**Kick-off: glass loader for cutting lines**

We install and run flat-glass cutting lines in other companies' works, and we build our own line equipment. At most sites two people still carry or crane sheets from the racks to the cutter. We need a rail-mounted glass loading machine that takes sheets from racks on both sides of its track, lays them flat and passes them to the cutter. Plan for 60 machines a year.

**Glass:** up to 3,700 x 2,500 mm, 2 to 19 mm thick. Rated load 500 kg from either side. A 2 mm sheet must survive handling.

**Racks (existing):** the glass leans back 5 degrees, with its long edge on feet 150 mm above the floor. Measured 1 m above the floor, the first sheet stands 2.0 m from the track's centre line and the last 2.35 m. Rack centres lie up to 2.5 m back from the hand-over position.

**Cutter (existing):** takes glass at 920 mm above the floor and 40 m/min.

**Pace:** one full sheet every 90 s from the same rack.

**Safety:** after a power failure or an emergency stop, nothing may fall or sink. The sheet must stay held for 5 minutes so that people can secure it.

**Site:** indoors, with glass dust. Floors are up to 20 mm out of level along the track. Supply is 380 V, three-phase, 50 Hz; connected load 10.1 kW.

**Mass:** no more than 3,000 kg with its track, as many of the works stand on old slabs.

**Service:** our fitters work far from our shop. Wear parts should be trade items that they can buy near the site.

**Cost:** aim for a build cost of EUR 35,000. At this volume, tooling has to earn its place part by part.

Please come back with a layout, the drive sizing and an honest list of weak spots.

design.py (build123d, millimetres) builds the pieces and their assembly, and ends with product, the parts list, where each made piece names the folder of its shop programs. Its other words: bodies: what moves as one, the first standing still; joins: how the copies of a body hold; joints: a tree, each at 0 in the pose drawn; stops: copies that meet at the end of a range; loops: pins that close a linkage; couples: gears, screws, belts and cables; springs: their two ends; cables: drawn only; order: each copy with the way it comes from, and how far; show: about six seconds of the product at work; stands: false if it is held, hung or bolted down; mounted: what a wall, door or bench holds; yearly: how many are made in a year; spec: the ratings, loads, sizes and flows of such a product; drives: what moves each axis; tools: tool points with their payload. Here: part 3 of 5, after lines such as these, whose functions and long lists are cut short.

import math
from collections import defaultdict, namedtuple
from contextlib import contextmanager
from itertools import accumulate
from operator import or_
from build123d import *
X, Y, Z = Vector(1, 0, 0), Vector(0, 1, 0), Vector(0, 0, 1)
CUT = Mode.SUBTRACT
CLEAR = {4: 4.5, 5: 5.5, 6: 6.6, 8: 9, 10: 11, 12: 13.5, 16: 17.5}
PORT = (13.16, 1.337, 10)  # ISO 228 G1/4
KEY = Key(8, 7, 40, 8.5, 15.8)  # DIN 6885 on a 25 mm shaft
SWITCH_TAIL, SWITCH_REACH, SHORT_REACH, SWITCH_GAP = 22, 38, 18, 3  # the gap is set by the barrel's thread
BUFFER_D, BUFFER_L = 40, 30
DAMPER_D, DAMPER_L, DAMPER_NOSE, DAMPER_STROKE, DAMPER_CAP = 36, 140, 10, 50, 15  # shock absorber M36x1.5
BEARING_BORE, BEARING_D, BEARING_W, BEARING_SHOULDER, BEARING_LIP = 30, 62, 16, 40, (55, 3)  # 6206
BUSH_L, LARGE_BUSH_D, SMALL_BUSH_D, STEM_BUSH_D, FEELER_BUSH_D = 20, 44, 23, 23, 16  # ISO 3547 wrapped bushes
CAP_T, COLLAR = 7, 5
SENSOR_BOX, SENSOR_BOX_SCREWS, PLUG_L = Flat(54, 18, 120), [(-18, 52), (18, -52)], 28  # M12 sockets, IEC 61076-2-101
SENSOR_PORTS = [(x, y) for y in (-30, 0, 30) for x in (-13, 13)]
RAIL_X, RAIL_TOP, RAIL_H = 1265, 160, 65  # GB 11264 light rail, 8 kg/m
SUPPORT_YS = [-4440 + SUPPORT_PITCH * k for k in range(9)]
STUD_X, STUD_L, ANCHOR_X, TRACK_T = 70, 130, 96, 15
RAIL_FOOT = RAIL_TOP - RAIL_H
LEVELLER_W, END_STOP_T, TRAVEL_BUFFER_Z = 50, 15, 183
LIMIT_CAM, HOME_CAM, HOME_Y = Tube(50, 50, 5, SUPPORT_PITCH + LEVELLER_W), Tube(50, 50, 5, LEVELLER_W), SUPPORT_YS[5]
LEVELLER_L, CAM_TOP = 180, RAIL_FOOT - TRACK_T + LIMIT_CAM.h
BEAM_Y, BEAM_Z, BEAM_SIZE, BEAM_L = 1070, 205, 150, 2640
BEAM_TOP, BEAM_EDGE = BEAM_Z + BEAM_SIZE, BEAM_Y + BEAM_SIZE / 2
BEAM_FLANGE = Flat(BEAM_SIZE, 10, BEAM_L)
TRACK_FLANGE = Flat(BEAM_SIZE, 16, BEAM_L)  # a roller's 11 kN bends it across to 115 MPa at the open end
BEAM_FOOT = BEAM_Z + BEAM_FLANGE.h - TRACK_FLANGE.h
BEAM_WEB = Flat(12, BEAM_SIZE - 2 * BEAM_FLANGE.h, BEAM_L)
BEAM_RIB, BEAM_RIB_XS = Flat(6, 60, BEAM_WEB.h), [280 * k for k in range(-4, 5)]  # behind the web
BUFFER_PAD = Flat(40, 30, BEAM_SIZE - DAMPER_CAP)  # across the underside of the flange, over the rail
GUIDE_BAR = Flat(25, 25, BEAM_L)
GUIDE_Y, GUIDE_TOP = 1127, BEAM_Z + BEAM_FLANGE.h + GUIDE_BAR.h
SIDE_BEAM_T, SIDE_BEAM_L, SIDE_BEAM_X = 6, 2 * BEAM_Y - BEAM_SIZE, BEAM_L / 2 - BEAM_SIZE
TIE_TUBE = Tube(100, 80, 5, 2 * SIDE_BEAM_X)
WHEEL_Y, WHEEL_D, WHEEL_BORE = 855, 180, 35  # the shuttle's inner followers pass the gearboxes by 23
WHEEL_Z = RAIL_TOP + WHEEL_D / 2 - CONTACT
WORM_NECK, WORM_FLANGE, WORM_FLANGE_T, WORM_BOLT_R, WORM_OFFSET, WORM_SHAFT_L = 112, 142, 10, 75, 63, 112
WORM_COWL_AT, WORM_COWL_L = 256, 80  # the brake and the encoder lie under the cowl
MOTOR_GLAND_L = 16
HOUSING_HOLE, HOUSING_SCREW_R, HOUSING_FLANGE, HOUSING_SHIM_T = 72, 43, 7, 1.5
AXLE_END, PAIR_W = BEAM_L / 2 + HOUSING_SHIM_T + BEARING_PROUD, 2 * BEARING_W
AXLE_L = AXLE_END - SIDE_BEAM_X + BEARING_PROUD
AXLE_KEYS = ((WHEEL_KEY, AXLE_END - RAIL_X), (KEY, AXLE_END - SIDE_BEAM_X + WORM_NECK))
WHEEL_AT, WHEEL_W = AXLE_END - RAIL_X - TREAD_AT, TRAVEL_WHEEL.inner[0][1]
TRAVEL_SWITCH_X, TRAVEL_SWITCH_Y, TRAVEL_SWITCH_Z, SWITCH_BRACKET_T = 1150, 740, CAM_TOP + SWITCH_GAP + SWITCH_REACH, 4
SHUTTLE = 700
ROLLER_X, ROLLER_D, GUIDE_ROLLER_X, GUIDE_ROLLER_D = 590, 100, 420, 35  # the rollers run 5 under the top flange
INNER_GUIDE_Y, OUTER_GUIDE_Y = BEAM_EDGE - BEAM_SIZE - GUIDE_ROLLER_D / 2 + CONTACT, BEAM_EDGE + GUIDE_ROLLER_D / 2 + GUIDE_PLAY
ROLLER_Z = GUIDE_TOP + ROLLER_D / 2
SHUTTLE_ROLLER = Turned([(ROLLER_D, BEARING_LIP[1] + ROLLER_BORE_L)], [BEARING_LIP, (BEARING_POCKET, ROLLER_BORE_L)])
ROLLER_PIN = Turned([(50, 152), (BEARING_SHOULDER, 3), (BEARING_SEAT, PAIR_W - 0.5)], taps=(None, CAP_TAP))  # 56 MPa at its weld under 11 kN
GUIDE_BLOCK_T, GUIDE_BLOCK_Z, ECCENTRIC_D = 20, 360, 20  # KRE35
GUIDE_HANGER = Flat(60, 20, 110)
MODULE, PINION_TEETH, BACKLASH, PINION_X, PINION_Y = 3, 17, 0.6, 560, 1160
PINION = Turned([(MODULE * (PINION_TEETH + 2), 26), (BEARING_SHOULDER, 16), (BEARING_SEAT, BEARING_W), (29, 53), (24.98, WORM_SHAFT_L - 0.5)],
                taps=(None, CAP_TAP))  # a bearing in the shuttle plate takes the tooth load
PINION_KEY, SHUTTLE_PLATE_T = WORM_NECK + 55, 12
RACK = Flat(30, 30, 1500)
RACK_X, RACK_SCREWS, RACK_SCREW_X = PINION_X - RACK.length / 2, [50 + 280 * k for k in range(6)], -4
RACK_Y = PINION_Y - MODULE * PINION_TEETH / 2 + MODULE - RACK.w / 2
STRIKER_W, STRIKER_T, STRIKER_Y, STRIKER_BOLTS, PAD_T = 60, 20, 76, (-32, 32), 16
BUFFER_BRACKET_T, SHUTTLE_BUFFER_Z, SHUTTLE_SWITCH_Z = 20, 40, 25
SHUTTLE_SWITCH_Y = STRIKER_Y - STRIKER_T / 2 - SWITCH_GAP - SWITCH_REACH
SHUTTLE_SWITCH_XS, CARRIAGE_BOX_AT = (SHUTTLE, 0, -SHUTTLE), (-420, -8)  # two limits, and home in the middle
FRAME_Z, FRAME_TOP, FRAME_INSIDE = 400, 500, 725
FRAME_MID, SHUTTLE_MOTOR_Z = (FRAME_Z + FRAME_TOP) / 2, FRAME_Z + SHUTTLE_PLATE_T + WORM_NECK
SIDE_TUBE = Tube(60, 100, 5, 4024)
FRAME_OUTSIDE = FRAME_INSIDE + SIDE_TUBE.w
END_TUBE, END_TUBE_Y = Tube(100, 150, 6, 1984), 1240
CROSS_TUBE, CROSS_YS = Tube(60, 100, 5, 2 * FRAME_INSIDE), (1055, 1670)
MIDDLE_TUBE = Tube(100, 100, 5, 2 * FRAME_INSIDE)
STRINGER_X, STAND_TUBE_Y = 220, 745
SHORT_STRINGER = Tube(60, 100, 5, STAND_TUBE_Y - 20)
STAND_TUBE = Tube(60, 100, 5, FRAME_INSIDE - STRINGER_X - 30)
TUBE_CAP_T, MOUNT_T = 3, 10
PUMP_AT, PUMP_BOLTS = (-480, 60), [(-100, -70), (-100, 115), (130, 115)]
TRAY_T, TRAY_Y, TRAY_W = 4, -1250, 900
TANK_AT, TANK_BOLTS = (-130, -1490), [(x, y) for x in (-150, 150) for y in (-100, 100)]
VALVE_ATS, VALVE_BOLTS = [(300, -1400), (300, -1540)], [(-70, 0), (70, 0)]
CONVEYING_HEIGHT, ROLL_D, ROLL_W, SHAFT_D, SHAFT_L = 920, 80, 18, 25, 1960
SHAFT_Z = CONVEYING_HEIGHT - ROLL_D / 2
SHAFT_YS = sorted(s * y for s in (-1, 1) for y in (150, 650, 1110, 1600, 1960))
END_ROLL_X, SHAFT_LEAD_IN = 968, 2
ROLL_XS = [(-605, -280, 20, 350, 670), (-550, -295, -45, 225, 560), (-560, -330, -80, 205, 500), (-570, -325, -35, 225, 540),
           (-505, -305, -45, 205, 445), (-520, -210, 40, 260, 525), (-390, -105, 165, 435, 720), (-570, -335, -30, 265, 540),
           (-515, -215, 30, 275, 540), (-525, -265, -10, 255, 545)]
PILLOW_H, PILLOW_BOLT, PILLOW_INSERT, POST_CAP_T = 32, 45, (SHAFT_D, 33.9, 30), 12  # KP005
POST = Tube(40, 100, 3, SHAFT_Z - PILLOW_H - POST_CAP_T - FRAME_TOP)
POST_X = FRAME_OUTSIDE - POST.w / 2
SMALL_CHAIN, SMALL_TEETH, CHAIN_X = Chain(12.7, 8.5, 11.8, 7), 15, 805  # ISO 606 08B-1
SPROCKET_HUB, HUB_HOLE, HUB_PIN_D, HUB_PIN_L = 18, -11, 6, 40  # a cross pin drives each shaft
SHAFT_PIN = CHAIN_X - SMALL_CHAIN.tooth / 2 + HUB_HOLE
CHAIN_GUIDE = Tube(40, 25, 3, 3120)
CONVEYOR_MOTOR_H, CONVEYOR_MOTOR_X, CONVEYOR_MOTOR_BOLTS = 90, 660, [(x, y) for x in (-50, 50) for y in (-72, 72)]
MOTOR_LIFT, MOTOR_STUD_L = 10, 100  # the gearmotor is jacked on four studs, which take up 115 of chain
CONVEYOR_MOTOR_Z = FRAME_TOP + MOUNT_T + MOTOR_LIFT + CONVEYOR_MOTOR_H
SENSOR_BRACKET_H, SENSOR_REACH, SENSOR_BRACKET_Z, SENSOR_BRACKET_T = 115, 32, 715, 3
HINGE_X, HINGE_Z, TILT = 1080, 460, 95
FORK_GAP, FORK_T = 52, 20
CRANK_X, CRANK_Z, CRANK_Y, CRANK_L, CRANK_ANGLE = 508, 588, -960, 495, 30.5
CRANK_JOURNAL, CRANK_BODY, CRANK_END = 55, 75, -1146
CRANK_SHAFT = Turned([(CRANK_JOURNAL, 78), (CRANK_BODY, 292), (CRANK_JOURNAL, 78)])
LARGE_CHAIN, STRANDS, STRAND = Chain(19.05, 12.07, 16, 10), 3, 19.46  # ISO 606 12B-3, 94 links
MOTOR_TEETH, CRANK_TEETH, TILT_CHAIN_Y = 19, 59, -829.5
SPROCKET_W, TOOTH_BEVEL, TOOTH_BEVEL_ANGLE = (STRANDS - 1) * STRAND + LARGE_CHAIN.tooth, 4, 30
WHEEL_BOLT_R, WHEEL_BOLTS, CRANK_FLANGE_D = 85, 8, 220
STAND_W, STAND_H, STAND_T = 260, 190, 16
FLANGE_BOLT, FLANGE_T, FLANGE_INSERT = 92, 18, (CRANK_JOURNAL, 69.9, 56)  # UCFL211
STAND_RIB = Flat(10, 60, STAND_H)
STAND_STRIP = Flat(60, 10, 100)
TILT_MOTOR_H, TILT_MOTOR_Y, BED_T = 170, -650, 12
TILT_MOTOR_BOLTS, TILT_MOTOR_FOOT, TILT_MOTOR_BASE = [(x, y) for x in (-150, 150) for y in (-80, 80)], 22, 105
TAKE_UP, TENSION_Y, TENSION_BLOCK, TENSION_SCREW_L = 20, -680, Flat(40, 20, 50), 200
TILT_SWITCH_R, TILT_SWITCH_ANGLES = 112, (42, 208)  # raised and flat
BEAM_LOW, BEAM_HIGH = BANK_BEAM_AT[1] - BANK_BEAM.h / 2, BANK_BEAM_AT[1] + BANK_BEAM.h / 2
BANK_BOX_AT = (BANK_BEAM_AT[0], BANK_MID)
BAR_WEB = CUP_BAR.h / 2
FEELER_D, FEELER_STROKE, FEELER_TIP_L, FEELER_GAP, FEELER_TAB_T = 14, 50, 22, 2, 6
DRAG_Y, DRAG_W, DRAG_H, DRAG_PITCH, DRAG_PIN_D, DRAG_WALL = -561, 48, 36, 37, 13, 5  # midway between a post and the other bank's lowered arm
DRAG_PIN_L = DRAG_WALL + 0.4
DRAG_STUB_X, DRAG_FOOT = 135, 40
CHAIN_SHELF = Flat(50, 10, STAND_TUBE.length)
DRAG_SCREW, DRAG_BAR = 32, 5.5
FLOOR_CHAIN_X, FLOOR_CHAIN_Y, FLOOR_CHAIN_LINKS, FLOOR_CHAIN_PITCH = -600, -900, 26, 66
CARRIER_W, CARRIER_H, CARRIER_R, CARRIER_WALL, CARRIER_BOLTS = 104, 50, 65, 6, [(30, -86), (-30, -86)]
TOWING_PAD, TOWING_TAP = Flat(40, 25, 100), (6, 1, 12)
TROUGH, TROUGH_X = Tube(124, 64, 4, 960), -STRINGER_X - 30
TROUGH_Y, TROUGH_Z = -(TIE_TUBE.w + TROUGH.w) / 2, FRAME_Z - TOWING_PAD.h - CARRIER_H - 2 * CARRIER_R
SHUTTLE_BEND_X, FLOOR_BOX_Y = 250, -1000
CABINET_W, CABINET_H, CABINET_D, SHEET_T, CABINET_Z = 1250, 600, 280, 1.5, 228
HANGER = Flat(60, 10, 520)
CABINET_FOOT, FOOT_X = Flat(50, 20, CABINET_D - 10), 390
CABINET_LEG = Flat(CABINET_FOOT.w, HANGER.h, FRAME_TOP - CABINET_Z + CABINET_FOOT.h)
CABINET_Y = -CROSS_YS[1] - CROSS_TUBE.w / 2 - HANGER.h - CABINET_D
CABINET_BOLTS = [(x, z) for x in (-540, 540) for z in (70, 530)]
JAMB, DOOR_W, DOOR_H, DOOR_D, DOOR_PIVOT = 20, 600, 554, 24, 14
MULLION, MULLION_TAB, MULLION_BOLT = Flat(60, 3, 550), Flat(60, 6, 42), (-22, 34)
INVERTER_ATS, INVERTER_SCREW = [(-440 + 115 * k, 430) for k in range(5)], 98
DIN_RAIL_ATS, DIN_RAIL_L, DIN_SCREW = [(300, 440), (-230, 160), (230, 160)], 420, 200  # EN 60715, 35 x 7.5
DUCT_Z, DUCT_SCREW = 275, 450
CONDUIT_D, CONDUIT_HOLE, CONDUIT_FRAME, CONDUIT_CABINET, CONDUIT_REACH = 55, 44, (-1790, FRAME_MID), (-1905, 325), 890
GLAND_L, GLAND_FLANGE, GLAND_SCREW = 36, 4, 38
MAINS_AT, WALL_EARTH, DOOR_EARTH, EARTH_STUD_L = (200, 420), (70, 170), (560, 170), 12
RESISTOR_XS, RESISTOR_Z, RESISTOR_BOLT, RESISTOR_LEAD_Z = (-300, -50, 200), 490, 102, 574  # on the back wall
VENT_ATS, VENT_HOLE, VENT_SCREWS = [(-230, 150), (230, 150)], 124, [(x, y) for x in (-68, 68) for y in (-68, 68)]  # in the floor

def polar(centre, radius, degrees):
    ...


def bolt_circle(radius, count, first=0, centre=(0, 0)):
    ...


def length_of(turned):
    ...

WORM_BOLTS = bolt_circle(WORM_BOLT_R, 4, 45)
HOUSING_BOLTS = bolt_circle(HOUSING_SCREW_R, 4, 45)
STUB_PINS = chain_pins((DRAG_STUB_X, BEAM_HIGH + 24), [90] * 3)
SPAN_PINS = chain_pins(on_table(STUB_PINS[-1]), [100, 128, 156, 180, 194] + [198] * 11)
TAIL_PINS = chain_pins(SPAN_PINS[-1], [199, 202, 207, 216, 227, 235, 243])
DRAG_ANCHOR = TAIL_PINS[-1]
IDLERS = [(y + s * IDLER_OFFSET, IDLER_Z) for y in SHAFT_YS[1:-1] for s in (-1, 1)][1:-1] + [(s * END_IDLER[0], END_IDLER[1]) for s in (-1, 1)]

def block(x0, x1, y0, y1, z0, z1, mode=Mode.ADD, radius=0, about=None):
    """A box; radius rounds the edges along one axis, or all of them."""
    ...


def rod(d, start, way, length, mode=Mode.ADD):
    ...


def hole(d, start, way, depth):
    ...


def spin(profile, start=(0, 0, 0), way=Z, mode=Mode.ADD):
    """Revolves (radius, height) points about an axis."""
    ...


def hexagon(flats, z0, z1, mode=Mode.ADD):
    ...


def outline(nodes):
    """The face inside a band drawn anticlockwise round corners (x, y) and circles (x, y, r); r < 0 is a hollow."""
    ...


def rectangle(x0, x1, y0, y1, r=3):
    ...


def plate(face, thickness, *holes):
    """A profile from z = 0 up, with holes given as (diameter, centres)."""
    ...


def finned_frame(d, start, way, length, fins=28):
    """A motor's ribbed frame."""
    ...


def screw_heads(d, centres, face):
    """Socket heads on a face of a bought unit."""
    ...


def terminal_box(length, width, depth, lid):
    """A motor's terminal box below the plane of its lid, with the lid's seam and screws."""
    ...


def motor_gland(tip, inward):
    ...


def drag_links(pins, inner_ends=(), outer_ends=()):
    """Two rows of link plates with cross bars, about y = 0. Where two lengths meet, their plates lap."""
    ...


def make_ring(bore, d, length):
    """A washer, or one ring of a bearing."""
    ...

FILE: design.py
# ---- Bought: vacuum

def make_vacuum_pump():
    """Ribbed oil box in front, vane stage and motor behind it, all along x."""
    with BuildPart() as piece:
        plate(rectangle(-115, 145, -85, 128, 8), 16, (CLEAR[8], PUMP_BOLTS))
        block(-10, 130, -70, 80, 14, 50)
        block(-55, 212, -120, -25, 38, 187, radius=12)
        for k in range(9):
            block(20 + 21 * k, 28 + 21 * k, -126, -118, 48, 125)
        spin([(0, -30), (70, -30), (70, -10), (62, -8), (62, 170), (50, 185), (0, 185)], (0, 35, 92), X)
        finned_frame(130, (-30, 35, 92), -X, 125)
        terminal_box(95, 90, 64, Plane((-78, 35, 212)))
        motor_gland((-78, 80 + MOTOR_GLAND_L, 180), -Y)
        screw_heads(10, [(y, z) for y in (-28, 28) for z in (-55, 0, 55)], Plane((212, -72, 112), Y, X))
        rod(34, (130, 35, 145), Z, 45)
        hole(20, (130, 35, 190), -Z, 14)
    return piece.part


def make_pump_plug():
    with BuildPart() as piece:
        rod(34, (0, 0, 0), Z, 6)
        hexagon(22, 6, 13)
    return piece.part


def make_inlet_filter():
    with BuildPart() as piece:
        spin([(0, -12), (10, -12), (10, 0), (34, 0), (36, 4), (36, 40), (30, 46), (0, 46)])
        rod(18, (30, 0, 22), X, 26)
    return piece.part


def make_vacuum_tank():
    with BuildPart() as piece:
        rod(160, (-250, 0, 95), X, 500)
        fillet(piece.edges().filter_by(GeomType.CIRCLE), 45)
        rod(22, (-268, 0, 95), X, 536)
        for x in (-150, 150):
            block(x - 20, x + 20, -115, 115, 0, 14)
            block(x - 4, x + 4, -55, 55, 14, 45)
        for at in TANK_BOLTS:
            hole(CLEAR[8], (*at, 0), Z, 14)
    return piece.part


def make_valve_block():
    """Vacuum valve, vent valve and vacuum switch of one bank."""
    with BuildPart() as piece:
        plate(rectangle(-82, 82, -30, 30), 14, (CLEAR[8], VALVE_BOLTS))
        block(-55, 55, -28, 28, 14, 60)
        for x in (-36, 0, 36):
            block(x - 15, x + 15, -20, 20, 60, 105, radius=4, about=Axis.Z)
    return piece.part


def make_ball_valve():
    with BuildPart() as piece:
        rod(PORT[0], (0, 0, 0), -Z, 8)
        hexagon(19, 0, 36)
        rod(15, (0, 0, 36), Z, 18)
        rod(12, (0, 0, 20), -X, 17)
        block(-25, -17, -3.5, 3.5, 16.5, 23.5)
        rod(12, (-25, 0, 20), -X, 1.5)
        Hole(3)
    return piece.part


def make_valve_handle():
    with BuildPart() as piece:
        block(-25, -17, -8, 8, 8, 56, radius=1.5)
        block(-25, -17, -3.5, 3.5, 16.5, 23.5, CUT)
    return piece.part


def make_elbow():
    """A swivel push-in elbow; the hose leaves along +x."""
    with BuildPart() as piece:
        rod(PORT[0], (0, 0, 0), -Z, 8)
        hexagon(17, 0, 5)
        block(-8, 8, -8, 8, 5, 22, radius=3, about=Axis.Z)
        rod(15, (0, 0, 14), X, 22)
        hole(6, (0, 0, -8), Z, 23)
        hole(7, (-3.5, 0, 14), X, 26)
    return piece.part


# ---- Bought: electrics

def make_barrel_switch(d, reach):
    """A threaded barrel; its lock nut bears on z = 0."""
    with BuildPart() as piece:
        rod(d, (0, 0, SWITCH_TAIL), -Z, SWITCH_TAIL + reach)
        hexagon(d + 5, 0, 4)
    return piece.part


def make_feeler_tip():
    with BuildPart() as piece:
        rod(26, (0, 0, 0), Z, FEELER_TIP_L)
        fillet(piece.edges().sort_by(Axis.Z)[-1], 9)
        rod(8, (0, 0, 0), -Z, 14)
    return piece.part


def make_sensor_box():
    """Six sockets, drawn with their plugs; the trunk cable leaves toward -y."""
    x, y = SENSOR_BOX.w / 2, SENSOR_BOX.length / 2
    with BuildPart() as piece:
        plate(rectangle(-x, x, -y, y), SENSOR_BOX.h, (CLEAR[4], SENSOR_BOX_SCREWS))
        for port in SENSOR_PORTS:
            spin([(0, 0), (7.5, 0), (7.5, 12), (5, 14), (4, PLUG_L), (0, PLUG_L)], (*port, SENSOR_BOX.h))
        rod(15, (0, -y, SENSOR_BOX.h / 2), -Y, PLUG_L)
    return piece.part


def make_floor_box():
    """The machine's end of the site wiring: two glands toward the floor chain, and the line's two sockets in front."""
    with BuildPart() as piece:
        block(-120, 120, -135, -45, 0, 3)
        block(-100, 100, -160, -20, 0, 80, radius=8, about=Axis.Z)
        for s in (-1, 1):
            rod(26, (s * 20, 0, CARRIER_H / 2), -Y, 20)
            block(s * 48 - 42, s * 48 + 42, -188, -160, 18, 62, radius=5, about=Axis.Y)
            block(s * 48 - 37, s * 48 + 37, -188, -172, 23, 57, CUT)
    return piece.part


def make_braking_resistor():
    """A ribbed aluminium case on a foot; the leads leave toward +y."""
    with BuildPart() as piece:
        plate(rectangle(-110, 110, -25, 25), 2, (CLEAR[5], bolt_circle(RESISTOR_BOLT, 2)))
        block(-90, 90, -30, 30, 2, 30)
        with Locations((0, 0, 30)), GridLocations(0, 9, 1, 6):
            Box(180, 4, 6, mode=CUT)
    return piece.part


def make_vent(depth):
    """A louvred filter below z = 0; the deeper one has a fan behind it."""
    half = VENT_HOLE / 2 - 2
    with BuildPart() as piece:
        block(-76, 76, -76, 76, -4, 0, radius=6, about=Axis.Z)
        block(-half, half, -half, half, -10, depth, radius=6, about=Axis.Z)
        with Locations((0, 0, -10)), GridLocations(0, 12, 1, 9):
            Box(106, 7, 20, mode=CUT)
        hole(112, (0, 0, 0), Z, depth)
        with Locations(*VENT_SCREWS):
            Hole(CLEAR[5] / 2)
    return piece.part


def make_drag_stub():
    """The length that stands on the bank's beam, with its end bracket."""
    x, half = DRAG_STUB_X, DRAG_W / 2
    with BuildPart() as piece:
        drag_links(STUB_PINS, outer_ends=[-1])
        block(x - 18, x + DRAG_SCREW + 10, -half, half, BEAM_HIGH, BEAM_HIGH + 4)
        for y in (-half, half - DRAG_WALL):
            block(x - 14, x + 14, y, y + DRAG_WALL, BEAM_HIGH, BEAM_HIGH + 15)
        hole(CLEAR[6], (x + DRAG_SCREW, 0, BEAM_HIGH), Z, 4)
    return piece.part


def make_drag_span():
    with BuildPart() as piece:
        drag_links(SPAN_PINS, inner_ends=[0], outer_ends=[-1])
    return piece.part


def make_drag_tail():
    with BuildPart() as piece:
        drag_links(TAIL_PINS, inner_ends=[0, -1])
    return piece.part


def make_drag_anchor():
    half = DRAG_W / 2
    with BuildPart() as piece:
        with BuildSketch(Plane.XZ):
            add(outline([(-16, -DRAG_FOOT), (16, -DRAG_FOOT), (0, 0, 15)]))
        extrude(amount=half, both=True)
        block(-20, 20, DRAG_WALL / 2 - half - 0.2, half - DRAG_WALL / 2 + 0.2, -DRAG_FOOT, 20, CUT)
        block(-DRAG_SCREW - 10, 16, -half, half, -DRAG_FOOT, 4 - DRAG_FOOT)
        hole(DRAG_PIN_D, (0, -half, 0), Y, DRAG_W)
        hole(CLEAR[6], (-DRAG_SCREW, 0, -DRAG_FOOT), Z, 4)
    return piece.part


def make_drag_pin():
    with BuildPart() as piece:
        Cylinder(DRAG_PIN_D / 2, DRAG_PIN_L)
    return piece.part


def carrier_run(y0, y1):
    half = CARRIER_W / 2
    block(-half, half, y0, y1, 0, CARRIER_H)
    block(10 - half, half - 10, y0, y1, CARRIER_WALL, CARRIER_H - CARRIER_WALL, CUT)


def make_floor_chain():
    length = FLOOR_CHAIN_LINKS * FLOOR_CHAIN_PITCH
    with BuildPart() as piece:
        carrier_run(0, length)
        with Locations((0, length / 2, CARRIER_H)), GridLocations(0, FLOOR_CHAIN_PITCH, 1, FLOOR_CHAIN_LINKS):
            Box(CARRIER_W - 20, 14, 2 * CARRIER_WALL, mode=CUT)
    return piece.part


def make_chain_end():
    """The last link of a drag chain with its bracket; the chain leaves toward +y."""
    with BuildPart() as piece:
        plate(rectangle(-CARRIER_W / 2, CARRIER_W / 2, CARRIER_BOLTS[0][1] - 20, -30), CARRIER_WALL, (CLEAR[6], CARRIER_BOLTS))
        carrier_run(-FLOOR_CHAIN_PITCH, 0)
    return piece.part


def conduit_plane():
    """The plane of the right conduit's loop: x outward, y from the cabinet's gland to the frame's."""
    low, high = Vector(0, *CONDUIT_CABINET), Vector(0, *CONDUIT_FRAME)
    return Plane((low + high) / 2, X, X.cross(high - low)), (high - low).length / 2

def make_conduit():
    """A corrugated U from the cabinet's gland to the frame's."""
    bend, r = conduit_plane()[1], CONDUIT_D / 2
    with BuildLine() as path:
        Line((CABINET_W / 2 + GLAND_L - 16, -bend), (CONDUIT_REACH, -bend))
        ThreePointArc((CONDUIT_REACH, -bend), (CONDUIT_REACH + bend, 0), (CONDUIT_REACH, bend))
        Line((CONDUIT_REACH, bend), (FRAME_OUTSIDE + GLAND_L - 16, bend))
    line = path.wire()
    ribs = round(line.length / 9)
    with BuildPart() as piece:
        with BuildSketch(Plane(line @ 0, Z, line % 0)):
            Circle(r - 2.5)
            Circle(r - 4.5, mode=CUT)
        sweep(path=line)
        with Locations(*[Plane(line @ u - (line % u) * 2.2, Z, line % u) for u in ((k + 0.5) / ribs for k in range(ribs))]):
            add(make_ring(CONDUIT_D - 7, CONDUIT_D, 4.4))
    return piece.part


def make_conduit_gland():
    with BuildPart() as piece:
        plate(outline([(GLAND_SCREW, 0, 9), (0, 0, 38), (-GLAND_SCREW, 0, 9), (0, 0, 38)]), GLAND_FLANGE, (CLEAR[5], bolt_circle(GLAND_SCREW, 2)))
        spin([(0, 0), (29, 0), (29, 14), (33, 16), (33, GLAND_L), (0, GLAND_L)])
        hole(CONDUIT_D, (0, 0, GLAND_L), -Z, 16)
        rod(CONDUIT_HOLE - 0.4, (0, 0, 0), -Z, 5)
        Hole(CONDUIT_HOLE / 2 - 1.4)
    return piece.part


def make_mains_gland():
    with BuildPart() as piece:
        spin([(0, -10), (11, -10), (11, 22), (9, 27), (0, 27)])
        for low, high in ((0, 5), (10, 21)):
            hexagon(27, low, high)
        Hole(7.2)
    return piece.part


def make_earth_stud():
    with BuildPart() as piece:
        spin([(0, 0), (7, 0), (7, 2), (3, 2), (3, EARTH_STUD_L), (0, EARTH_STUD_L)])
        hexagon(10, 4, 9)
    return piece.part


def make_door_catch():
    with BuildPart() as piece:
        rod(16, (0, 0, 0), Z, DOOR_D - SHEET_T)
        rod(5, (0, 0, 0), -Z, 10)
    return piece.part


def make_grommet(d, wall):
    """For a hole of diameter d in a wall below z = 0."""
    r = d / 2
    with BuildPart() as piece:
        spin([(r - 1.6, 2), (r + 3, 2), (r + 3, 0), (r, 0), (r, -wall), (r + 0.6, -wall), (r - 0.5, -wall - 3), (r - 1.6, -wall - 3)])
    return piece.part


def make_tower_base():
    """Angle foot, stem and body; the tower lies toward -x."""
    with BuildPart() as piece:
        block(-24, 12, -22, 22, 0, 3)
        spin([(0, 20), (34, 20), (34, 25), (10, 29), (10, 105), (25, 110), (25, 178), (0, 178)], (0, 0, 34.5), -X)
        hole(CLEAR[5], (0, 0, 0), Z, 3)
    return piece.part


def make_tower_lens():
    with BuildPart() as piece:
        rod(52, (0, 0, 0), Z, 62)
        chamfer(piece.edges().filter_by(GeomType.CIRCLE), 2)
    return piece.part


def make_stop_button():
    with BuildPart() as piece:
        spin([(0, -40), (11, -40), (11, 0), (15, 0), (15, 8), (9, 8), (9, 16), (20, 16), (20, 23), (13, 28), (0, 29)])
    return piece.part


def make_lock_case():
    with BuildPart() as piece:
        plate(rectangle(-14, 14, -16, 108, 8), 8)
        block(-9, 9, 20, 100, 8, 14, radius=2.5)
        rod(22, (0, 0, 0), -Z, 16)
        hole(14.1, (0, 0, 8), -Z, 24)
    return piece.part


def make_lock_barrel():
    depth = DOOR_D + MULLION.h
    with BuildPart() as piece:
        spin([(0, 13), (11, 13), (11, 8.2), (7, 8.2), (7, -depth), (0, -depth)])
        block(-4, 4, -4, 4, -depth - 2.8, -depth)
        block(-1, 1, -5, 5, 9, 13, CUT)
        hole(5, (0, 0, -depth - 2.8), Z, 10)
    return piece.part


def make_inverter():
    """On the back plate, z = 0; y is up."""
    with BuildPart() as piece:
        plate(rectangle(-48, 48, -106, 106), 1, (CLEAR[4], bolt_circle(INVERTER_SCREW, 2, 90)))
        block(-48, 48, -88, 88, 1, 145, radius=4, about=Axis.Z)
        block(-32, 32, 10, 70, 145, 152)
    return piece.part


def make_din_rail():
    half = [(13.5, 0), (13.5, 6.5), (17.5, 6.5), (17.5, 7.5), (12.5, 7.5), (12.5, 1)]
    with BuildPart() as piece:
        with BuildSketch(Plane.YZ):
            Polygon(*half, *[(-y, z) for y, z in half[::-1]], align=None)
        extrude(amount=DIN_RAIL_L / 2, both=True)
        with GridLocations(2 * DIN_SCREW, 0, 2, 1):
            Hole(CLEAR[4] / 2)
    return piece.part


def make_rail_device(width, height, depth):
    """A case with terminal shoulders, clipped over the lips of a 35 mm rail."""
    x = width / 2
    with BuildPart() as piece:
        block(-x, x, -height / 2, height / 2, 4, depth - 18)
        block(-x, x, -height / 4, height / 4, depth - 18, depth)
        block(-x, x, -17.5, 17.5, 6.5, 7.5, CUT)
        block(-x, x, -16.8, 16.8, 4, 6.5, CUT)
    return piece.part


def make_wire_duct():
    with BuildPart() as piece:
        block(-500, 500, -20, 20, 0, 60)
        block(-500, 500, -18, 18, 1, 60, CUT)
        with Locations((0, 0, 36)), GridLocations(40, 0, 24, 1):
            Box(16, 40, 48, mode=CUT)
        with GridLocations(2 * DUCT_SCREW, 0, 2, 1):
            Hole(CLEAR[4] / 2)
    return piece.part


# ---- Where each copy goes, what holds it, and in which order

SIDES = {"right": Location(), "left": Rot(0, 0, 180)}
RAISED = Pos(HINGE_X, 0, HINGE_Z) * Rot(0, TILT - 90, 0)


def at(x, y, z, up=Z, along=None):
    """A piece's origin, with its z axis along up and its x axis along along."""
    return Plane((x, y, z), along or (Y if abs(up.X) == 1 else X), up).location


def upright(point, y, thickness=0, degrees=0):
    """A profile stood in the xz plane with its middle on y."""
    return at(point[0], y + thickness / 2, point[1], -Y) * Rot(0, 0, degrees)


def flipped(z):
    return at(0, 0, z, -Z)


def numbers(vector):
    return [round(v, 4) + 0 for v in vector]


class Layout:
    """Collects copies, joins, joints and steps. Places and directions are given in the current frame."""

    def __init__(self):
        self.frame, self.body = Location(), "track"
        self.places, self.bodies, self.lanes = defaultdict(list), defaultdict(list), defaultdict(int)
        self.joins, self.joints, self.loops, self.couples, self.stops, self.springs, self.drives, self.cables, self.steps = ([] for _ in range(9))

    def point(self, point):
        return numbers((self.frame * (point if isinstance(point, Location) else Pos(*point))).position)

    def way(self, way):
        return numbers((self.frame * Pos(way)).position - self.frame.position)

    def add(self, piece, place, body=None, **joins):
        self.places[piece].append(self.frame * place)
        copy = f"{piece}-{len(self.places[piece])}"
        self.bodies[body or self.body].append(copy)
        for kind, others in joins.items():
            self.joins += [[copy, other, kind] for other in ([others] if isinstance(others, str) else others)]
        return copy

    def put(self, copies, way=Z, travel=100):
        self.steps.append({"put": copies, "from": self.way(way), "travel": travel} if self.steps else {"put": copies})

    def fit(self, piece, place, way=None, travel=60, body=None, **joins):
        """One copy, which comes along its own z axis unless a way is given."""
        copy = self.add(piece, place, body, **joins)
        self.put([copy], way or Plane(place).z_dir, travel)
        return copy

    def then(self, *moves, count=1):
        """The last steps come round a corner: these moves lie further out on their way."""
        for step in self.steps[-count:]:
            step["path"] = [numbers(Vector(step.pop("from")) * step.pop("travel")), *map(self.way, moves)]

    def unit(self, parts, way, travel=100):
        """The parts of a bought unit, put on together."""
        copies = [self.add(*part) for part in parts]
        self.put(copies, way, travel)
        return copies

    def lay(self, piece, place, how="opened", **joins):
        copy = self.add(piece, place, **joins)
        self.steps.append({"put": [copy], "in_place": how})
        return copy

    def screw(self, piece, *places, body=None):
        return [self.fit(piece, place, travel=int(piece.rpartition("x")[2]) + 2, body=body) for place in places]

    def cap(self, piece, place, body=None):
        self.fit(piece, place, travel=10, body=body)
        self.screw("Countersunk screw M8x20", place * Pos(0, 0, CAP_T), body=body)

    def bearing(self, place, inner_body, outer_body, way, travel=40):
        return self.unit([("Bearing inner ring", place, inner_body), ("Bearing outer ring", place, outer_body)], way, travel)

    def housing(self, place, shaft, shaft_body, travel):
        """A bearing is pressed into its housing, and then by its inner ring on to the shaft."""
        inward = Plane(place).z_dir
        with self.group(f"housed bearing {len(self.places['Bearing housing']) + 1}", -inward, travel):
            housing = self.fit("Bearing housing", place)
            inner, outer = self.bearing(place * Pos(0, 0, BEARING_LIP[1]), shaft_body, self.body, inward)
        self.joins += [[inner, shaft, "press"], [outer, housing, "press"]]

    def housing_bolts(self, place):
        self.screw("Bolt M6x16", *[place * Pos(*p) * flipped(0) for p in HOUSING_BOLTS])

    def key(self, piece, shaft, key, z, body=None):
        self.fit(piece, shaft * at(key.seat, 0, z, X, Z), body=body)

    def bolted(self, piece, place, screw, centres, thickness, way=None):
        self.fit(piece, place, way)
        self.screw(screw, *[place * Pos(*p, thickness) for p in centres])

    def plunger(self, body, z, stroke, guide, ends, spring, coil):
        """A sprung slide through a cup bar's web; each of its two ends stops on the guide."""
        self.joint(body, self.body, body, (BAR_WEB, 0, z), -X, "slide", range=[0, stroke])
        self.stops += [{"joint": body, "at": value, "between": [end, guide]} for value, end in zip((0, stroke), ends)]
        self.springs.append({"copy": spring, "from": [self.body, self.point((BAR_WEB, 0, z))], "to": [body, self.point((BAR_WEB + coil.fitted, 0, z))]})

    def bearing_unit(self, piece, place, ring, size, body, way, travel):
        """A housed bearing of the table, locked to its shaft by a set screw."""
        self.unit([(piece, place, "table"), (f"{piece} insert", ring, body)], way, travel)
        self.screw("Set screw M6x8", ring * at(size[0] / 2 + 8, 0, size[2] - COLLAR, X), body=body)

    def bushes(self, piece, place, length, seat):
        for end in (Pos(0, 0, length - BUSH_L), flipped(BUSH_L)):
            self.fit(piece, place * end, travel=25, press=seat)

    def joint(self, name, on, moves, point, axis, kind="hinge", **words):
        self.joints.append({"name": name, "type": kind, "on": on, "moves": moves, "at": self.point(point), "axis": self.way(axis), **words})

    def wheel(self, name, on, point, axis):
        self.joint(name, on, name, point, axis)
        return name

    def loop(self, first, second, point):
        self.loops.append({"between": [first, second], "at": self.point(point), "axis": self.way(Y)})

    def cable(self, d, *through, finish="black rubber"):
        self.cables.append({"d": d, "finish": finish, "through": [[body, self.point(point), self.way(way.normalized())] for body, point, way in through]})

    @contextmanager
    def on(self, body=None, frame=Location()):
        before = self.body, self.frame
        self.body, self.frame = body or self.body, self.frame * frame
        yield
        self.body, self.frame = before

    @contextmanager
    def group(self, name, way=Z, travel=200, body=None):
        """What is built aside, and then put on as one."""
        outer, self.steps = self.steps, []
        with self.on(body):
            yield
        steps, self.steps = self.steps, outer
        self.put(["@" + name], way, travel)
        self.steps.insert(-1, {"group": name, "steps": steps})

    def copies(self, piece, part):
        return [place * part for place in self.places[piece]]

    def names(self, piece):
        return [f"{piece}-{k + 1}" for k in range(len(self.places[piece]))]


def lay_track(m):
    under = RAIL_FOOT - TRACK_T
    for side, x in zip(SIDES, (RAIL_X, -RAIL_X)):
        studs = [(x + s * STUD_X, y) for y in SUPPORT_YS for s in (-1, 1)]
        for y in SUPPORT_YS:
            m.fit("Sole plate", at(x, y, 0))
        for stud in studs:
            m.fit("Stud", at(*stud, STUD_L))
            m.fit("Nut M12", at(*stud, under, -Z), Z, 100)
        with m.group(f"{side} rail"):
            rail = m.fit("Rail", at(x, (SUPPORT_YS[0] + SUPPORT_YS[-1]) / 2, RAIL_FOOT, Y, -X))
            levellers = [m.fit("Levelling plate", at(x, y, under), -Z, weld=rail) for y in SUPPORT_YS]
            for end, inward in ((0, Y), (-1, -Y)):
                stop = at(x, SUPPORT_YS[end] - inward.Y * (LEVELLER_W / 2 + END_STOP_T), under, inward, Z.cross(inward))
                m.fit("End stop", stop, -inward, weld=[rail, levellers[end]])
            inside = RAIL_X - LEVELLER_L / 2
            if side == "right":
                for k in (1, len(SUPPORT_YS) - 1):
                    m.fit("Limit cam", at(inside, SUPPORT_YS[k] + LEVELLER_W / 2, CAM_TOP, -Y, -X), -X, weld=levellers[k - 1:k + 1])
            else:
                m.fit("Home cam", at(-inside, HOME_Y - LEVELLER_W / 2, CAM_TOP, Y), X, weld=levellers[SUPPORT_YS.index(HOME_Y)])
        for stud in studs:
            m.fit("Nut M12", at(*stud, RAIL_FOOT))
        # Two of them take the loaded machine's 380 J with 4.5 kN each, which bends a rail's studs to 72 MPa.
        for stop in m.places["End stop"][-2:]:
            place = stop * Pos(0, TRAVEL_BUFFER_Z - under, END_STOP_T)
            m.unit([("Shock absorber", place), ("Absorber plunger", place)], -Plane(place).z_dir)
            m.fit("Lock nut M36", place * flipped(-END_STOP_T), travel=DAMPER_L)
            # Only nipped up, so that it doesn't dent the barrel
            m.fit("Set screw M6x8", place * at(0, DAMPER_D / 2 + 8, -END_STOP_T / 2, Y), travel=40)
    m.fit("Floor chain", at(FLOOR_CHAIN_X, FLOOR_CHAIN_Y, 0))
    m.fit("Floor box", at(FLOOR_CHAIN_X, FLOOR_BOX_Y, 0))


def worm_gearmotor(place, shaft_body):
    return [("Worm gearmotor", place), ("Hollow shaft", place, shaft_body), ("Worm motor cowl", place * at(WORM_COWL_AT, WORM_OFFSET, 0, X))]


def fit_chain_end(m, piece, x, y, z, up, way):
    """Bolted down at (x, y, z); the chain leaves along way."""
    place = at(x, y, z, up, way.cross(up)) * Pos(0, -CARRIER_BOLTS[0][1])
    m.bolted(piece, place, "Bolt M6x16", CARRIER_BOLTS, CARRIER_WALL)


# two limits on the right, home on the left
TRAVEL_SWITCHES = [at(s * TRAVEL_SWITCH_X, y, TRAVEL_SWITCH_Z, along=-s * X) for s, y in ((1, TRAVEL_SWITCH_Y), (1, -TRAVEL_SWITCH_Y), (-1, HOME_Y))]
SHUTTLE_SWITCHES = [at(x, SHUTTLE_SWITCH_Y, BEAM_Z + TIE_TUBE.h + SHUTTLE_SWITCH_Z, -Y) for x in SHUTTLE_SWITCH_XS]
CARRIAGE_BOX = at(*CARRIAGE_BOX_AT, BEAM_Z + TIE_TUBE.h, along=-Y)
BANK_BOX = at(*BANK_BOX_AT, BEAM_HIGH)
TRAVEL_MOTOR = at(SIDE_BEAM_X - WORM_NECK, -WHEEL_Y, WHEEL_Z, X)
SHUTTLE_MOTOR = at(PINION_X, PINION_Y, SHUTTLE_MOTOR_Z, -Z, -X)


def build_carriage(m):
    lowers, flanges, webs, walls, motors = [], [], {}, [], []
    for s in (-1, 1):
        y, x = s * BEAM_Y, -BEAM_L / 2
        lower = m.fit("Track flange", at(x, y, BEAM_FOOT + TRACK_FLANGE.h / 2, X), Z)
        webs[s] = m.fit("Beam web", at(x, y, BEAM_Z + BEAM_SIZE / 2, X), Z, weld=lower)
        m.fit("Guide bar", at(x, s * GUIDE_Y, GUIDE_TOP - GUIDE_BAR.h / 2, X), Z, weld=lower)
        lowers.append(lower)
        flanges.append(m.fit("Rack flange" if s > 0 else "Beam flange", at(x, y, BEAM_TOP - BEAM_FLANGE.h / 2, X), Z, weld=webs[s]))
        for x in BEAM_RIB_XS:
            m.fit("Beam rib", at(x, y - s * (BEAM_WEB.w + BEAM_RIB.h) / 2, BEAM_Z + BEAM_FLANGE.h), -s * Y, 100, weld=[lower, webs[s], flanges[-1]])
        for x in (RAIL_X, -RAIL_X):
            m.fit("Buffer pad", at(x, s * SIDE_BEAM_L / 2, BEAM_FOOT - BUFFER_PAD.h / 2, s * Y), -Z, weld=lower)
    for s, frame in zip((1, -1), SIDES.values()):
        with m.on(frame=frame):
            walls.append(m.fit("Side beam wall", at(SIDE_BEAM_X, 0, BEAM_Z, X), Z, 200, weld=lowers))
            beam = m.fit("Side beam", at(SIDE_BEAM_X, 0, BEAM_Z), travel=200, weld=[*flanges, walls[-1]])
            for end in (-1, 1):
                place = at(BEAM_L / 2 - SIDE_BEAM_T * (end > 0), end * SIDE_BEAM_L / 2, BEAM_Z + BEAM_SIZE / 2, end * X, end * Y)
                m.fit("Beam filler", place, X, weld=[beam, webs[end * s]])
    tie = m.fit("Tie tube", at(-SIDE_BEAM_X, 0, BEAM_Z + TIE_TUBE.h / 2, X), Z, 200, weld=walls)
    x, top = SHUTTLE + STRIKER_W / 2 + BUFFER_L, BEAM_Z + TIE_TUBE.h
    for s in (1, -1):
        m.fit("Buffer bracket", at(s * x - BUFFER_BRACKET_T * (s < 0), 0, top, X), Z, weld=tie)
    for switch in SHUTTLE_SWITCHES:
        m.fit("Switch tab", switch * Pos(0, 0, -SIDE_BEAM_T), Z, weld=tie)
    for switch in TRAVEL_SWITCHES:
        m.fit("Switch bracket", switch, -Z, weld=walls[switch.position.X < 0])
    m.fit("Chain trough", at(TROUGH_X + TROUGH.length / 2, TROUGH_Y, TROUGH_Z), -Y, weld=tie)
    m.fit("Towing pad", at(FLOOR_CHAIN_X - TOWING_PAD.length / 2, 0, BEAM_Z - TOWING_PAD.h / 2, X), -Z, weld=tie)
    for s in (1, -1):
        buffer = m.fit("Buffer", at(s * x, STRIKER_Y, top + SHUTTLE_BUFFER_Z, -s * X))
        m.stops.append({"joint": "shuttle", "at": s * SHUTTLE, "between": ["Striker-1", buffer]})
    for switch in SHUTTLE_SWITCHES + TRAVEL_SWITCHES:
        m.fit("Proximity switch", switch)
    m.bolted("Sensor box", CARRIAGE_BOX, "Cap screw M4x25", SENSOR_BOX_SCREWS, SENSOR_BOX.h)
    fit_chain_end(m, "Floor chain end", FLOOR_CHAIN_X, 0, BEAM_Z - TOWING_PAD.h, -Z, Y)
    fit_chain_end(m, "Shuttle chain end", -STRINGER_X, TROUGH_Y, TROUGH_Z, Z, X)
    for rail, (side, frame) in zip(m.names("Rail"), SIDES.items()):
        with m.on(frame=frame):
            for kind, y in (("Drive", -WHEEL_Y), ("Idle", WHEEL_Y)):
                body = m.wheel(f"{side} {kind.lower()} wheel", "carriage", (RAIL_X, y, WHEEL_Z), X)
                place = at(AXLE_END, y, WHEEL_Z, -X)
                wheel = m.fit("Guiding wheel" if side == "right" else "Floating wheel", place * Pos(0, 0, WHEEL_AT), -Z, 200, body)
                with m.group(f"{side} {kind.lower()} axle", -X, 200, body):
                    axle = m.fit(f"{kind} axle", place)
                    m.key("Wheel key", place, *AXLE_KEYS[0])
                m.fit("Axle ring", place * Pos(0, 0, BEARING_W), X, body=body)
                m.fit("Housing shim", at(BEAM_L / 2, y, WHEEL_Z, X))
                for seat in (place * Pos(0, 0, -BEARING_LIP[1]), at(SIDE_BEAM_X - HOUSING_FLANGE, y, WHEEL_Z, X)):
                    m.housing(seat, axle, body, 220)
                    m.housing_bolts(seat)
                m.couples.append({"follows": body, "drive": "travel", "between": [wheel, rail], "friction": True})
                if kind == "Drive":
                    m.fit("Axle sleeve", place * Pos(0, 0, AXLE_L), travel=200, body=body)
                    m.key("Key", place, *AXLE_KEYS[1], body)
                    box = TRAVEL_MOTOR
                    motors += m.unit(worm_gearmotor(box, body), -X, 200)[:2]
                    m.cap("Pin cap", box * flipped(-WORM_SHAFT_L / 2), body)
                    for p in WORM_BOLTS:
                        m.screw("Bolt M10x30", box * Pos(*p) * flipped(WORM_NECK - WORM_FLANGE_T))
                        m.then(Z * math.copysign(150, p[1]))
                        m.fit("Nut M10", box * Pos(*p, WORM_NECK + SIDE_BEAM_T), travel=25)
                        m.then(Z * -200)
    m.fit("Rack", at(RACK_X, RACK_Y, BEAM_TOP + RACK.h / 2, X), Z)
    m.screw("Cap screw M8x40", *[at(RACK_X + x, RACK_Y + RACK_SCREW_X, BEAM_TOP + RACK.h) for x in RACK_SCREWS])
    m.drives.append({"joint": "travel", "by": motors[:2], "rated": 2300, "peak": 3450, "speed": 500, "brake": True})


def weld_table(m):
    across = lambda y, x=-FRAME_INSIDE, z=FRAME_MID: at(x, y, z, X)
    middle = m.fit("Middle tube", across(0))
    sides, crosses, ends = [], [], []
    for frame in SIDES.values():
        with m.on(frame=frame):
            sides.append(m.fit("Side tube", at(FRAME_INSIDE + SIDE_TUBE.w / 2, SIDE_TUBE.length / 2, FRAME_MID, -Y), X, weld=middle))
            for s in (-1, 1):
                m.fit("Side tube cap", at(FRAME_INSIDE + SIDE_TUBE.w / 2, s * SIDE_TUBE.length / 2, FRAME_MID, s * Y), weld=sides[-1])
    for frame in SIDES.values():
        with m.on(frame=frame):
            crosses.append([m.fit("Cross tube", across(-y), Z, 120, weld=sides) for y in CROSS_YS])
            ends.append(m.fit("End tube", across(-END_TUBE_Y, -END_TUBE.length / 2, FRAME_Z - END_TUBE.h / 2), -Z, weld=sides))
            for s in (-1, 1):
                m.fit("End tube cap", at(s * END_TUBE.length / 2, -END_TUBE_Y, FRAME_Z - END_TUBE.h / 2, s * X), weld=ends[-1])
                m.fit("Roller pin", at(s * ROLLER_X, -GUIDE_Y + BEARING_W - length_of(ROLLER_PIN) - 0.5, ROLLER_Z, Y), -Y, 200, weld=ends[-1])
                for y in fork(-END_TUBE_Y):
                    m.fit("Hinge plate", at(s * HINGE_X, y + s * FORK_T / 2, HINGE_Z, -s * Y, s * X), Z, weld=ends[-1])
    for x in (-GUIDE_ROLLER_X, GUIDE_ROLLER_X):
        face = CROSS_YS[0] - CROSS_TUBE.w / 2
        hanger = m.fit("Guide hanger", at(x, face - GUIDE_HANGER.h / 2, GUIDE_BLOCK_Z), -Y, weld=crosses[1][0])
        for y, along, base in ((OUTER_GUIDE_Y, X, ends[1]), (INNER_GUIDE_Y, Y, hanger)):
            m.fit("Guide block", at(x, y, GUIDE_BLOCK_Z, along=along), -Y, weld=base)
    longs = []
    for frame, cross in zip(SIDES.values(), crosses):
        with m.on(frame=frame):
            longs.append(m.fit("Long stringer", at(-STRINGER_X, -MIDDLE_TUBE.w / 2, FRAME_MID, -Y), Z, 120, weld=[middle, cross[0]]))
    for frame, side, cross, long in zip(SIDES.values(), sides, crosses, longs):
        with m.on(frame=frame):
            short = m.fit("Short stringer", at(STRINGER_X, -MIDDLE_TUBE.w / 2, FRAME_MID, -Y), Z, 120, weld=middle)
            place = at(STRINGER_X + (SHORT_STRINGER.w + TENSION_BLOCK.h) / 2, TENSION_Y, FRAME_MID - TENSION_BLOCK.length / 2, along=Y)
            m.fit("Tension block", place, X, weld=short)
            start = FRAME_INSIDE - STAND_TUBE.length
            bearer = m.fit("Stand tube", across(-STAND_TUBE_Y, start), Z, 120, weld=[short, side])
            m.fit("Chain shelf", across(DRAG_Y, start, DRAG_ANCHOR[1] - DRAG_FOOT - CHAIN_SHELF.h / 2), Z, weld=[short, side])
            m.fit("Motor bed", at(0, TILT_MOTOR_Y, FRAME_Z - BED_T), -Z, weld=[short, long])
            for piece, y, base, face in (("Inner stand", -STAND_TUBE_Y, bearer, -1), ("Outer stand", -CROSS_YS[0], cross[0], 0)):
                stand = m.fit(piece, upright((CRANK_X, CRANK_Z), STAND_YS[face], STAND_T), Z, weld=base)
                for s in (-1, 1):
                    rib = m.fit("Stand rib", at(CRANK_X + s * (STAND_W + STAND_RIB.w) / 2, y, FRAME_TOP), s * X, 20, weld=[base, stand])
                    m.fit("Stand strip", at(CRANK_X + s * (STAND_W / 2 + STAND_RIB.w), y, FRAME_TOP + STAND_H + STAND_STRIP.h / 2, -s * X), Z, weld=[rib, stand])
    for s, side in zip((1, -1), sides):
        for y in SHAFT_YS:
            post = m.fit("Post", at(s * POST_X, y, FRAME_TOP), weld=side)
            m.fit("Post cap", at(s * POST_X, y, FRAME_TOP + POST.length), weld=post)
            if y == SHAFT_YS[3]:
                m.fit("Sensor bracket", at(s * POST_X, y - POST.h / 2, SENSOR_BRACKET_Z, along=-Y), -Y, weld=post)
    for y, z in IDLERS:
        m.fit("Idler boss", at(FRAME_OUTSIDE, y, z, X), weld=sides[0])
    m.fit("Chain guide", at(FRAME_OUTSIDE + CHAIN_GUIDE.w, -CHAIN_GUIDE.length / 2, FRAME_Z, Y, -X), X, 40, weld=ends)
    m.fit("Shuttle plate", at(PINION_X, PINION_Y, FRAME_Z), travel=120, weld=[ends[1], crosses[1][0]])
    m.fit("Striker pad", upright((0, FRAME_MID), (MIDDLE_TUBE.w + PAD_T) / 2, PAD_T), Y, weld=middle)
    m.fit("Towing pad", at(-STRINGER_X, TROUGH_Y + TOWING_PAD.length / 2, FRAME_Z - TOWING_PAD.h / 2, -Y), -Z, weld=longs[0])
    m.fit("Pump plate", at(*PUMP_AT, FRAME_TOP), weld=middle)
    m.fit("Conveyor plate", at(CONVEYOR_MOTOR_X, 0, FRAME_TOP), weld=[middle, sides[0]])
    m.fit("Service tray", at(0, TRAY_Y, FRAME_Z), travel=120, weld=[ends[0], crosses[0][1]])
    for x, _ in CABINET_BOLTS[::2]:
        m.fit("Cabinet hanger", at(x, CABINET_Y + CABINET_D + HANGER.h / 2, CABINET_Z + (CABINET_H - HANGER.length) / 2), -Y, weld=crosses[0][1])
    for x in (-FOOT_X, FOOT_X):
        leg = m.fit("Cabinet leg", at(x, CABINET_Y + CABINET_D + CABINET_LEG.h / 2, CABINET_Z - CABINET_FOOT.h), -Y, weld=crosses[0][1])
        m.fit("Cabinet foot", at(x, CABINET_Y + CABINET_D, CABINET_Z - CABINET_FOOT.h / 2, -Y), weld=leg)
    for frame, bar in zip(SIDES.values(), m.names("Guide bar")):
        with m.on(frame=frame):
            for s in (-1, 1):
                number = len(m.places["Shuttle roller"]) + 1
                place = at(s * ROLLER_X, -GUIDE_Y - BEARING_W, ROLLER_Z, Y)
                body = m.wheel(f"shuttle roller {number}", "table", place, Y)
                with m.group(body, Y, 50):
                    roller = m.fit("Shuttle roller", place * Pos(0, 0, -SHUTTLE_ROLLER.inner[0][1]), body=body)
                    rings = [m.bearing(place * Pos(0, 0, z), "table", body, Y) for z in (0, BEARING_W)]
                    m.fit("Circlip", place * Pos(0, 0, PAIR_W), travel=10, body=body)
                for inner, outer in rings:
                    m.joins += [[inner, f"Roller pin-{number}", "press"], [outer, roller, "press"]]
                m.cap("End cap", place * Pos(0, 0, PAIR_W))
                m.couples.append({"follows": body, "drive": "shuttle", "between": [roller, bar], "friction": True})
    fit_guide_rollers(m, OUTER_GUIDE_Y)


def fit_guide_rollers(m, y):
    for x in (-GUIDE_ROLLER_X, GUIDE_ROLLER_X):
        place = at(x, y, GUIDE_BLOCK_Z, -Z)
        body = m.wheel(f"guide roller {len(m.places['Follower stud']) + 1}", "table", place, Z)
        ring = m.unit([("Follower stud", place), ("Follower ring", place * Pos(0, 0, 0.8), body)], -Z, 40)[1]
        if y == INNER_GUIDE_Y:
            m.then(Y * -100)
            m.couples.append({"follows": body, "drive": "shuttle", "between": [ring, "Rack flange-1"], "friction": True})
        m.fit("Lock nut M16", place * flipped(-GUIDE_BLOCK_T), travel=15)


def fork(middle, gap=FORK_GAP, thickness=FORK_T):
    return [middle + s * (gap + thickness) / 2 for s in (-1, 1)]


STAND_YS = fork(CRANK_END + length_of(CRANK_SHAFT) / 2, CRANK_SHAFT.outer[1][1] + 2, STAND_T)


def fit_shuttle_drive(m):
    box = SHUTTLE_MOTOR
    top = box.position.Z + WORM_SHAFT_L / 2
    place = at(PINION_X, PINION_Y, top - length_of(PINION) - 0.5, along=-X)
    body = m.wheel("shuttle pinion", "table", place, Z)
    fit_guide_rollers(m, INNER_GUIDE_Y)
    fit_chain_end(m, "Shuttle chain end", -STRINGER_X, TROUGH_Y, FRAME_Z - TOWING_PAD.h, -Z, X)
    m.then(Y * -250, Z * -300, count=3)
    seat = at(PINION_X, PINION_Y, FRAME_Z + SHUTTLE_PLATE_T + HOUSING_FLANGE, -Z)
    with m.group("shuttle drive"):
        m.housing(seat, m.fit("Pinion", place, body=body), body, 200)
    m.housing_bolts(seat)
    m.key("Key", place, KEY, PINION_KEY, body)
    motor = m.unit(worm_gearmotor(box, body), Z, 200)
    m.cap("Pin cap", at(PINION_X, PINION_Y, top), body)
    for x, y in WORM_BOLTS:
        m.screw("Bolt M10x20", box * Pos(x, y) * flipped(WORM_NECK - WORM_FLANGE_T))
        m.then(Y * 150 if y > 0 else X * -x, Z * 300)
    m.fit("Striker", upright((0, FRAME_MID), STRIKER_Y, STRIKER_T), Y)
    m.screw("Bolt M12x35", *[at(0, STRIKER_Y + STRIKER_T / 2, FRAME_MID + z, Y) for z in STRIKER_BOLTS])
    m.couples.append({"follows": body, "drive": "shuttle", "ratio": -360 / (math.pi * MODULE * PINION_TEETH), "between": ["Pinion-1", "Rack-1"]})
    # 0.75 kW, 25:1, 105 N m on a 51 mm pinion
    m.drives.append({"joint": "shuttle", "by": motor[:2], "rated": 4000, "peak": 6000, "speed": 150, "brake": True})

def fit_tilt_drive(m, side):
    centre, row = (CRANK_X, CRANK_Z), LARGE_CHAIN.tooth
    crank = m.wheel(f"{side} crank", "table", (CRANK_X, CRANK_Y, CRANK_Z), Y)
    front, back = TILT_CHAIN_Y - SPROCKET_W / 2, TILT_CHAIN_Y + SPROCKET_W / 2
    with m.group(crank, travel=400, body=crank):
        shaft = m.fit("Crank shaft", at(CRANK_X, CRANK_END, CRANK_Z, Y))
        m.fit("Crank flange", upright(centre, front, 0, CRANK_ANGLE), Y, 200, weld=shaft)
        for y in fork(CRANK_Y)[::-1]:
            m.fit("Crank web", upright(centre, y, FORK_T, CRANK_ANGLE), -Y, 250, weld=shaft)
        for k in range(STRANDS):
            if k:
                m.fit("Wheel spacer", upright(centre, front + k * STRAND, 0, CRANK_ANGLE), Y, 200)
            wheel = m.fit("Plate wheel", upright(centre, front + k * STRAND + row, 0, CRANK_ANGLE), Y, 200)
        for x, z in bolt_circle(WHEEL_BOLT_R, WHEEL_BOLTS, CRANK_ANGLE, centre):
            m.screw("Bolt M16x90", at(x, back, z, Y))
            m.fit("Nut M16", at(x, front - STAND_T, z, -Y), travel=25)
        x, z = polar(centre, TILT_SWITCH_R, TILT_SWITCH_ANGLES[0])
        m.fit("Switch flag", at(x, back, z, Y))
    for y, out in zip(STAND_YS, (-Y, Y)):
        place = at(CRANK_X, y + out.Y * STAND_T / 2, CRANK_Z, out, Z.cross(out))
        m.bearing_unit("Flange bearing", place, place * at(0, 0, 2, along=Y), FLANGE_INSERT, crank, out, 70)
        m.screw("Bolt M16x35", *[place * Pos(*p, FLANGE_T) for p in bolt_circle(FLANGE_BOLT, 2)])
        m.then(out * 50, Z * 300, count=2)
    for angle in TILT_SWITCH_ANGLES:
        x, z = polar(centre, TILT_SWITCH_R, angle)
        m.fit("Short switch", at(x, STAND_YS[1] + STAND_T / 2, z, Y), travel=100)
    place = at(0, back, FRAME_Z + TILT_MOTOR_H, -Y)
    output = m.wheel(f"{side} tilt motor", "table", place, Y)
    with m.group(f"{side} tilt gearmotor", travel=400):
        motor = m.unit([("Tilt gearmotor", at(0, TILT_MOTOR_Y, FRAME_Z)), ("Tilt output", place, output)], Z)
        sprocket = m.fit("Motor sprocket", place, body=output)
        m.cap("Sprocket cap", place * Pos(0, 0, SPROCKET_W), output)
    for x, y in TILT_MOTOR_BOLTS:
        under = at(x, TILT_MOTOR_Y + y, FRAME_Z - BED_T, -Z)
        with m.group(f"motor bolt {len(m.places['Washer M16']) + 1}", -Z, 60):
            m.fit("Washer M16", under)
            m.screw("Bolt M16x55", under * Pos(0, 0, 3))
        m.fit("Nut M16", at(x, TILT_MOTOR_Y + y, FRAME_Z + TILT_MOTOR_FOOT), travel=30)
        m.then(X * math.copysign(22, x), Z * 300)
    with m.group(f"{side} tension screw", X, TENSION_SCREW_L):
        m.fit("Bolt M16x200", at(TILT_MOTOR_BASE + TENSION_SCREW_L, TENSION_Y, FRAME_MID, X))
        m.fit("Nut M16", at(STRINGER_X + SHORT_STRINGER.w / 2 + TENSION_BLOCK.h, TENSION_Y, FRAME_MID, X), -X, TENSION_SCREW_L)
    m.couples.append({"follows": output, "drive": crank, "between": [sprocket, wheel], "belt": m.lay("Tilt chain", upright(centre, TILT_CHAIN_Y))})
    m.drives.append({"joint": f"{side} tilt", "by": motor, "rated": 8000, "peak": 12000, "speed": 8, "brake": True})


def fit_vacuum(m):
    pump = at(*PUMP_AT, FRAME_TOP + MOUNT_T)
    plugs = [at(-28, -72, 187), at(-5, -120, 70, -Y), at(-22, -120, 108, -Y)]
    m.unit([("Vacuum pump", pump), ("Pump cowl", pump * at(-155, 35, 92, -X))] + [("Pump plug", pump * plug) for plug in plugs], Z, 300)
    m.screw("Bolt M8x25", *[pump * Pos(*p, 16) for p in PUMP_BOLTS])
    m.fit("Inlet filter", pump * Pos(130, 35, 190))
    for piece, place, bolts in [("Vacuum tank", TANK_AT, TANK_BOLTS)] + [("Valve block", p, VALVE_BOLTS) for p in VALVE_ATS]:
        m.fit(piece, at(*place, FRAME_Z + TRAY_T), travel=200)
        for p in bolts:
            m.screw("Bolt M8x30", at(*place, FRAME_Z + TRAY_T) * Pos(*p, 14))
            m.fit("Nut M8", at(*place, FRAME_Z) * Pos(*p) * flipped(0), travel=20)


def fit_conveyor(m):
    def sprocket_at(y, z):
        return at(CHAIN_X - SMALL_CHAIN.tooth / 2, y, z, X, Z)

    output = at(CHAIN_X + 7, 0, CONVEYOR_MOTOR_Z, X, Z)
    m.wheel("conveyor", "table", output, X)
    base = at(CONVEYOR_MOTOR_X, 0, CONVEYOR_MOTOR_Z - CONVEYOR_MOTOR_H)
    for x, y in CONVEYOR_MOTOR_BOLTS:
        m.fit("Motor stud", at(CONVEYOR_MOTOR_X + x, y, FRAME_TOP + MOTOR_STUD_L))
        m.fit("Nut M8", base * at(x, y, 0, -Z), Z)
    motor = m.unit([("Conveyor gearmotor", base), ("Conveyor output", output, "conveyor")], Z, 400)
    for p in CONVEYOR_MOTOR_BOLTS:
        m.fit("Nut M8", base * Pos(*p, 14))
    driver, driven = m.fit("Drive sprocket", sprocket_at(0, CONVEYOR_MOTOR_Z), body="conveyor"), {}
    m.screw("Set screw M6x8", sprocket_at(0, CONVEYOR_MOTOR_Z) * at(SHAFT_D / 2 + 8, 0, HUB_HOLE, X), body="conveyor")
    for number, (y, z) in enumerate(IDLERS, 1):
        place = at(CHAIN_X, y, z, X)
        body = m.wheel(f"idler {number}", "table", place, X)
        driven[body] = m.unit([("Idler ring", place * Pos(0, 0, -6)), ("Idler sprocket", place * Pos(0, 0, -SMALL_CHAIN.tooth / 2), body)], X, 20)[1]
        m.screw("Bolt M12x25", place * Pos(0, 0, 6))
    for number, (y, xs) in enumerate(zip(SHAFT_YS, ROLL_XS), 1):
        body = m.wheel(f"conveyor shaft {number}", "table", (0, y, SHAFT_Z), X)
        with m.group(body, travel=100, body=body):
            place, pinned = at(0, y, SHAFT_Z, X, -Z), y in SHAFT_YS[1:-1]
            shaft = m.fit("Conveyor shaft" if pinned else "Idle shaft", place)
            for x in xs[::-1]:  # pushed on from the plain end, up to the stops of a gauge bar
                m.fit("Conveyor wheel", at(x, y, SHAFT_Z, X), -X, SHAFT_L / 2 + ROLL_W + x, press=shaft)
            for s in (-1, 1):
                ring = at(s * (POST_X + 10), y, SHAFT_Z, -s * X, Z)
                m.bearing_unit("Pillow block", at(s * POST_X, y, SHAFT_Z, X), ring, PILLOW_INSERT, body, s * X, 260)
            if pinned:
                driven[body] = m.fit("Shaft sprocket", sprocket_at(y, SHAFT_Z), travel=220)
                m.fit("Hub pin", at(SHAFT_PIN, y, SHAFT_Z), press=[driven[body], shaft])
            for s in (-1, 1):
                m.fit("End wheel", at(s * END_ROLL_X, y, SHAFT_Z, s * X), press=shaft)
        m.screw("Cap screw M8x20", *[at(s * POST_X, y + t * PILLOW_BOLT, SHAFT_Z - PILLOW_H + 9) for s in (-1, 1) for t in (-1, 1)])
    for s in (1, -1):
        place = at(s * POST_X, SHAFT_YS[3] - POST.h / 2 - SENSOR_REACH, SENSOR_BRACKET_Z)
        m.fit("Lead grommet", place * flipped(0), travel=10)
        m.fit("Sheet sensor", place * Pos(0, 0, SENSOR_BRACKET_H))
    chain = m.lay("Conveyor chain", at(CHAIN_X, 0, 0, X))
    for body, wheel in driven.items():
        outside = wheel in m.names("Idler sprocket")[:-2]
        m.couples.append({"follows": body, "drive": "conveyor", "between": [wheel, driver], "belt": chain, "crossed": outside})
    # 0.75 kW, 8.8:1: 159 rpm, 40 m/min on 80 mm wheels
    m.drives.append({"joint": "conveyor", "by": motor, "rated": 43, "peak": 65, "speed": 955, "brake": True})
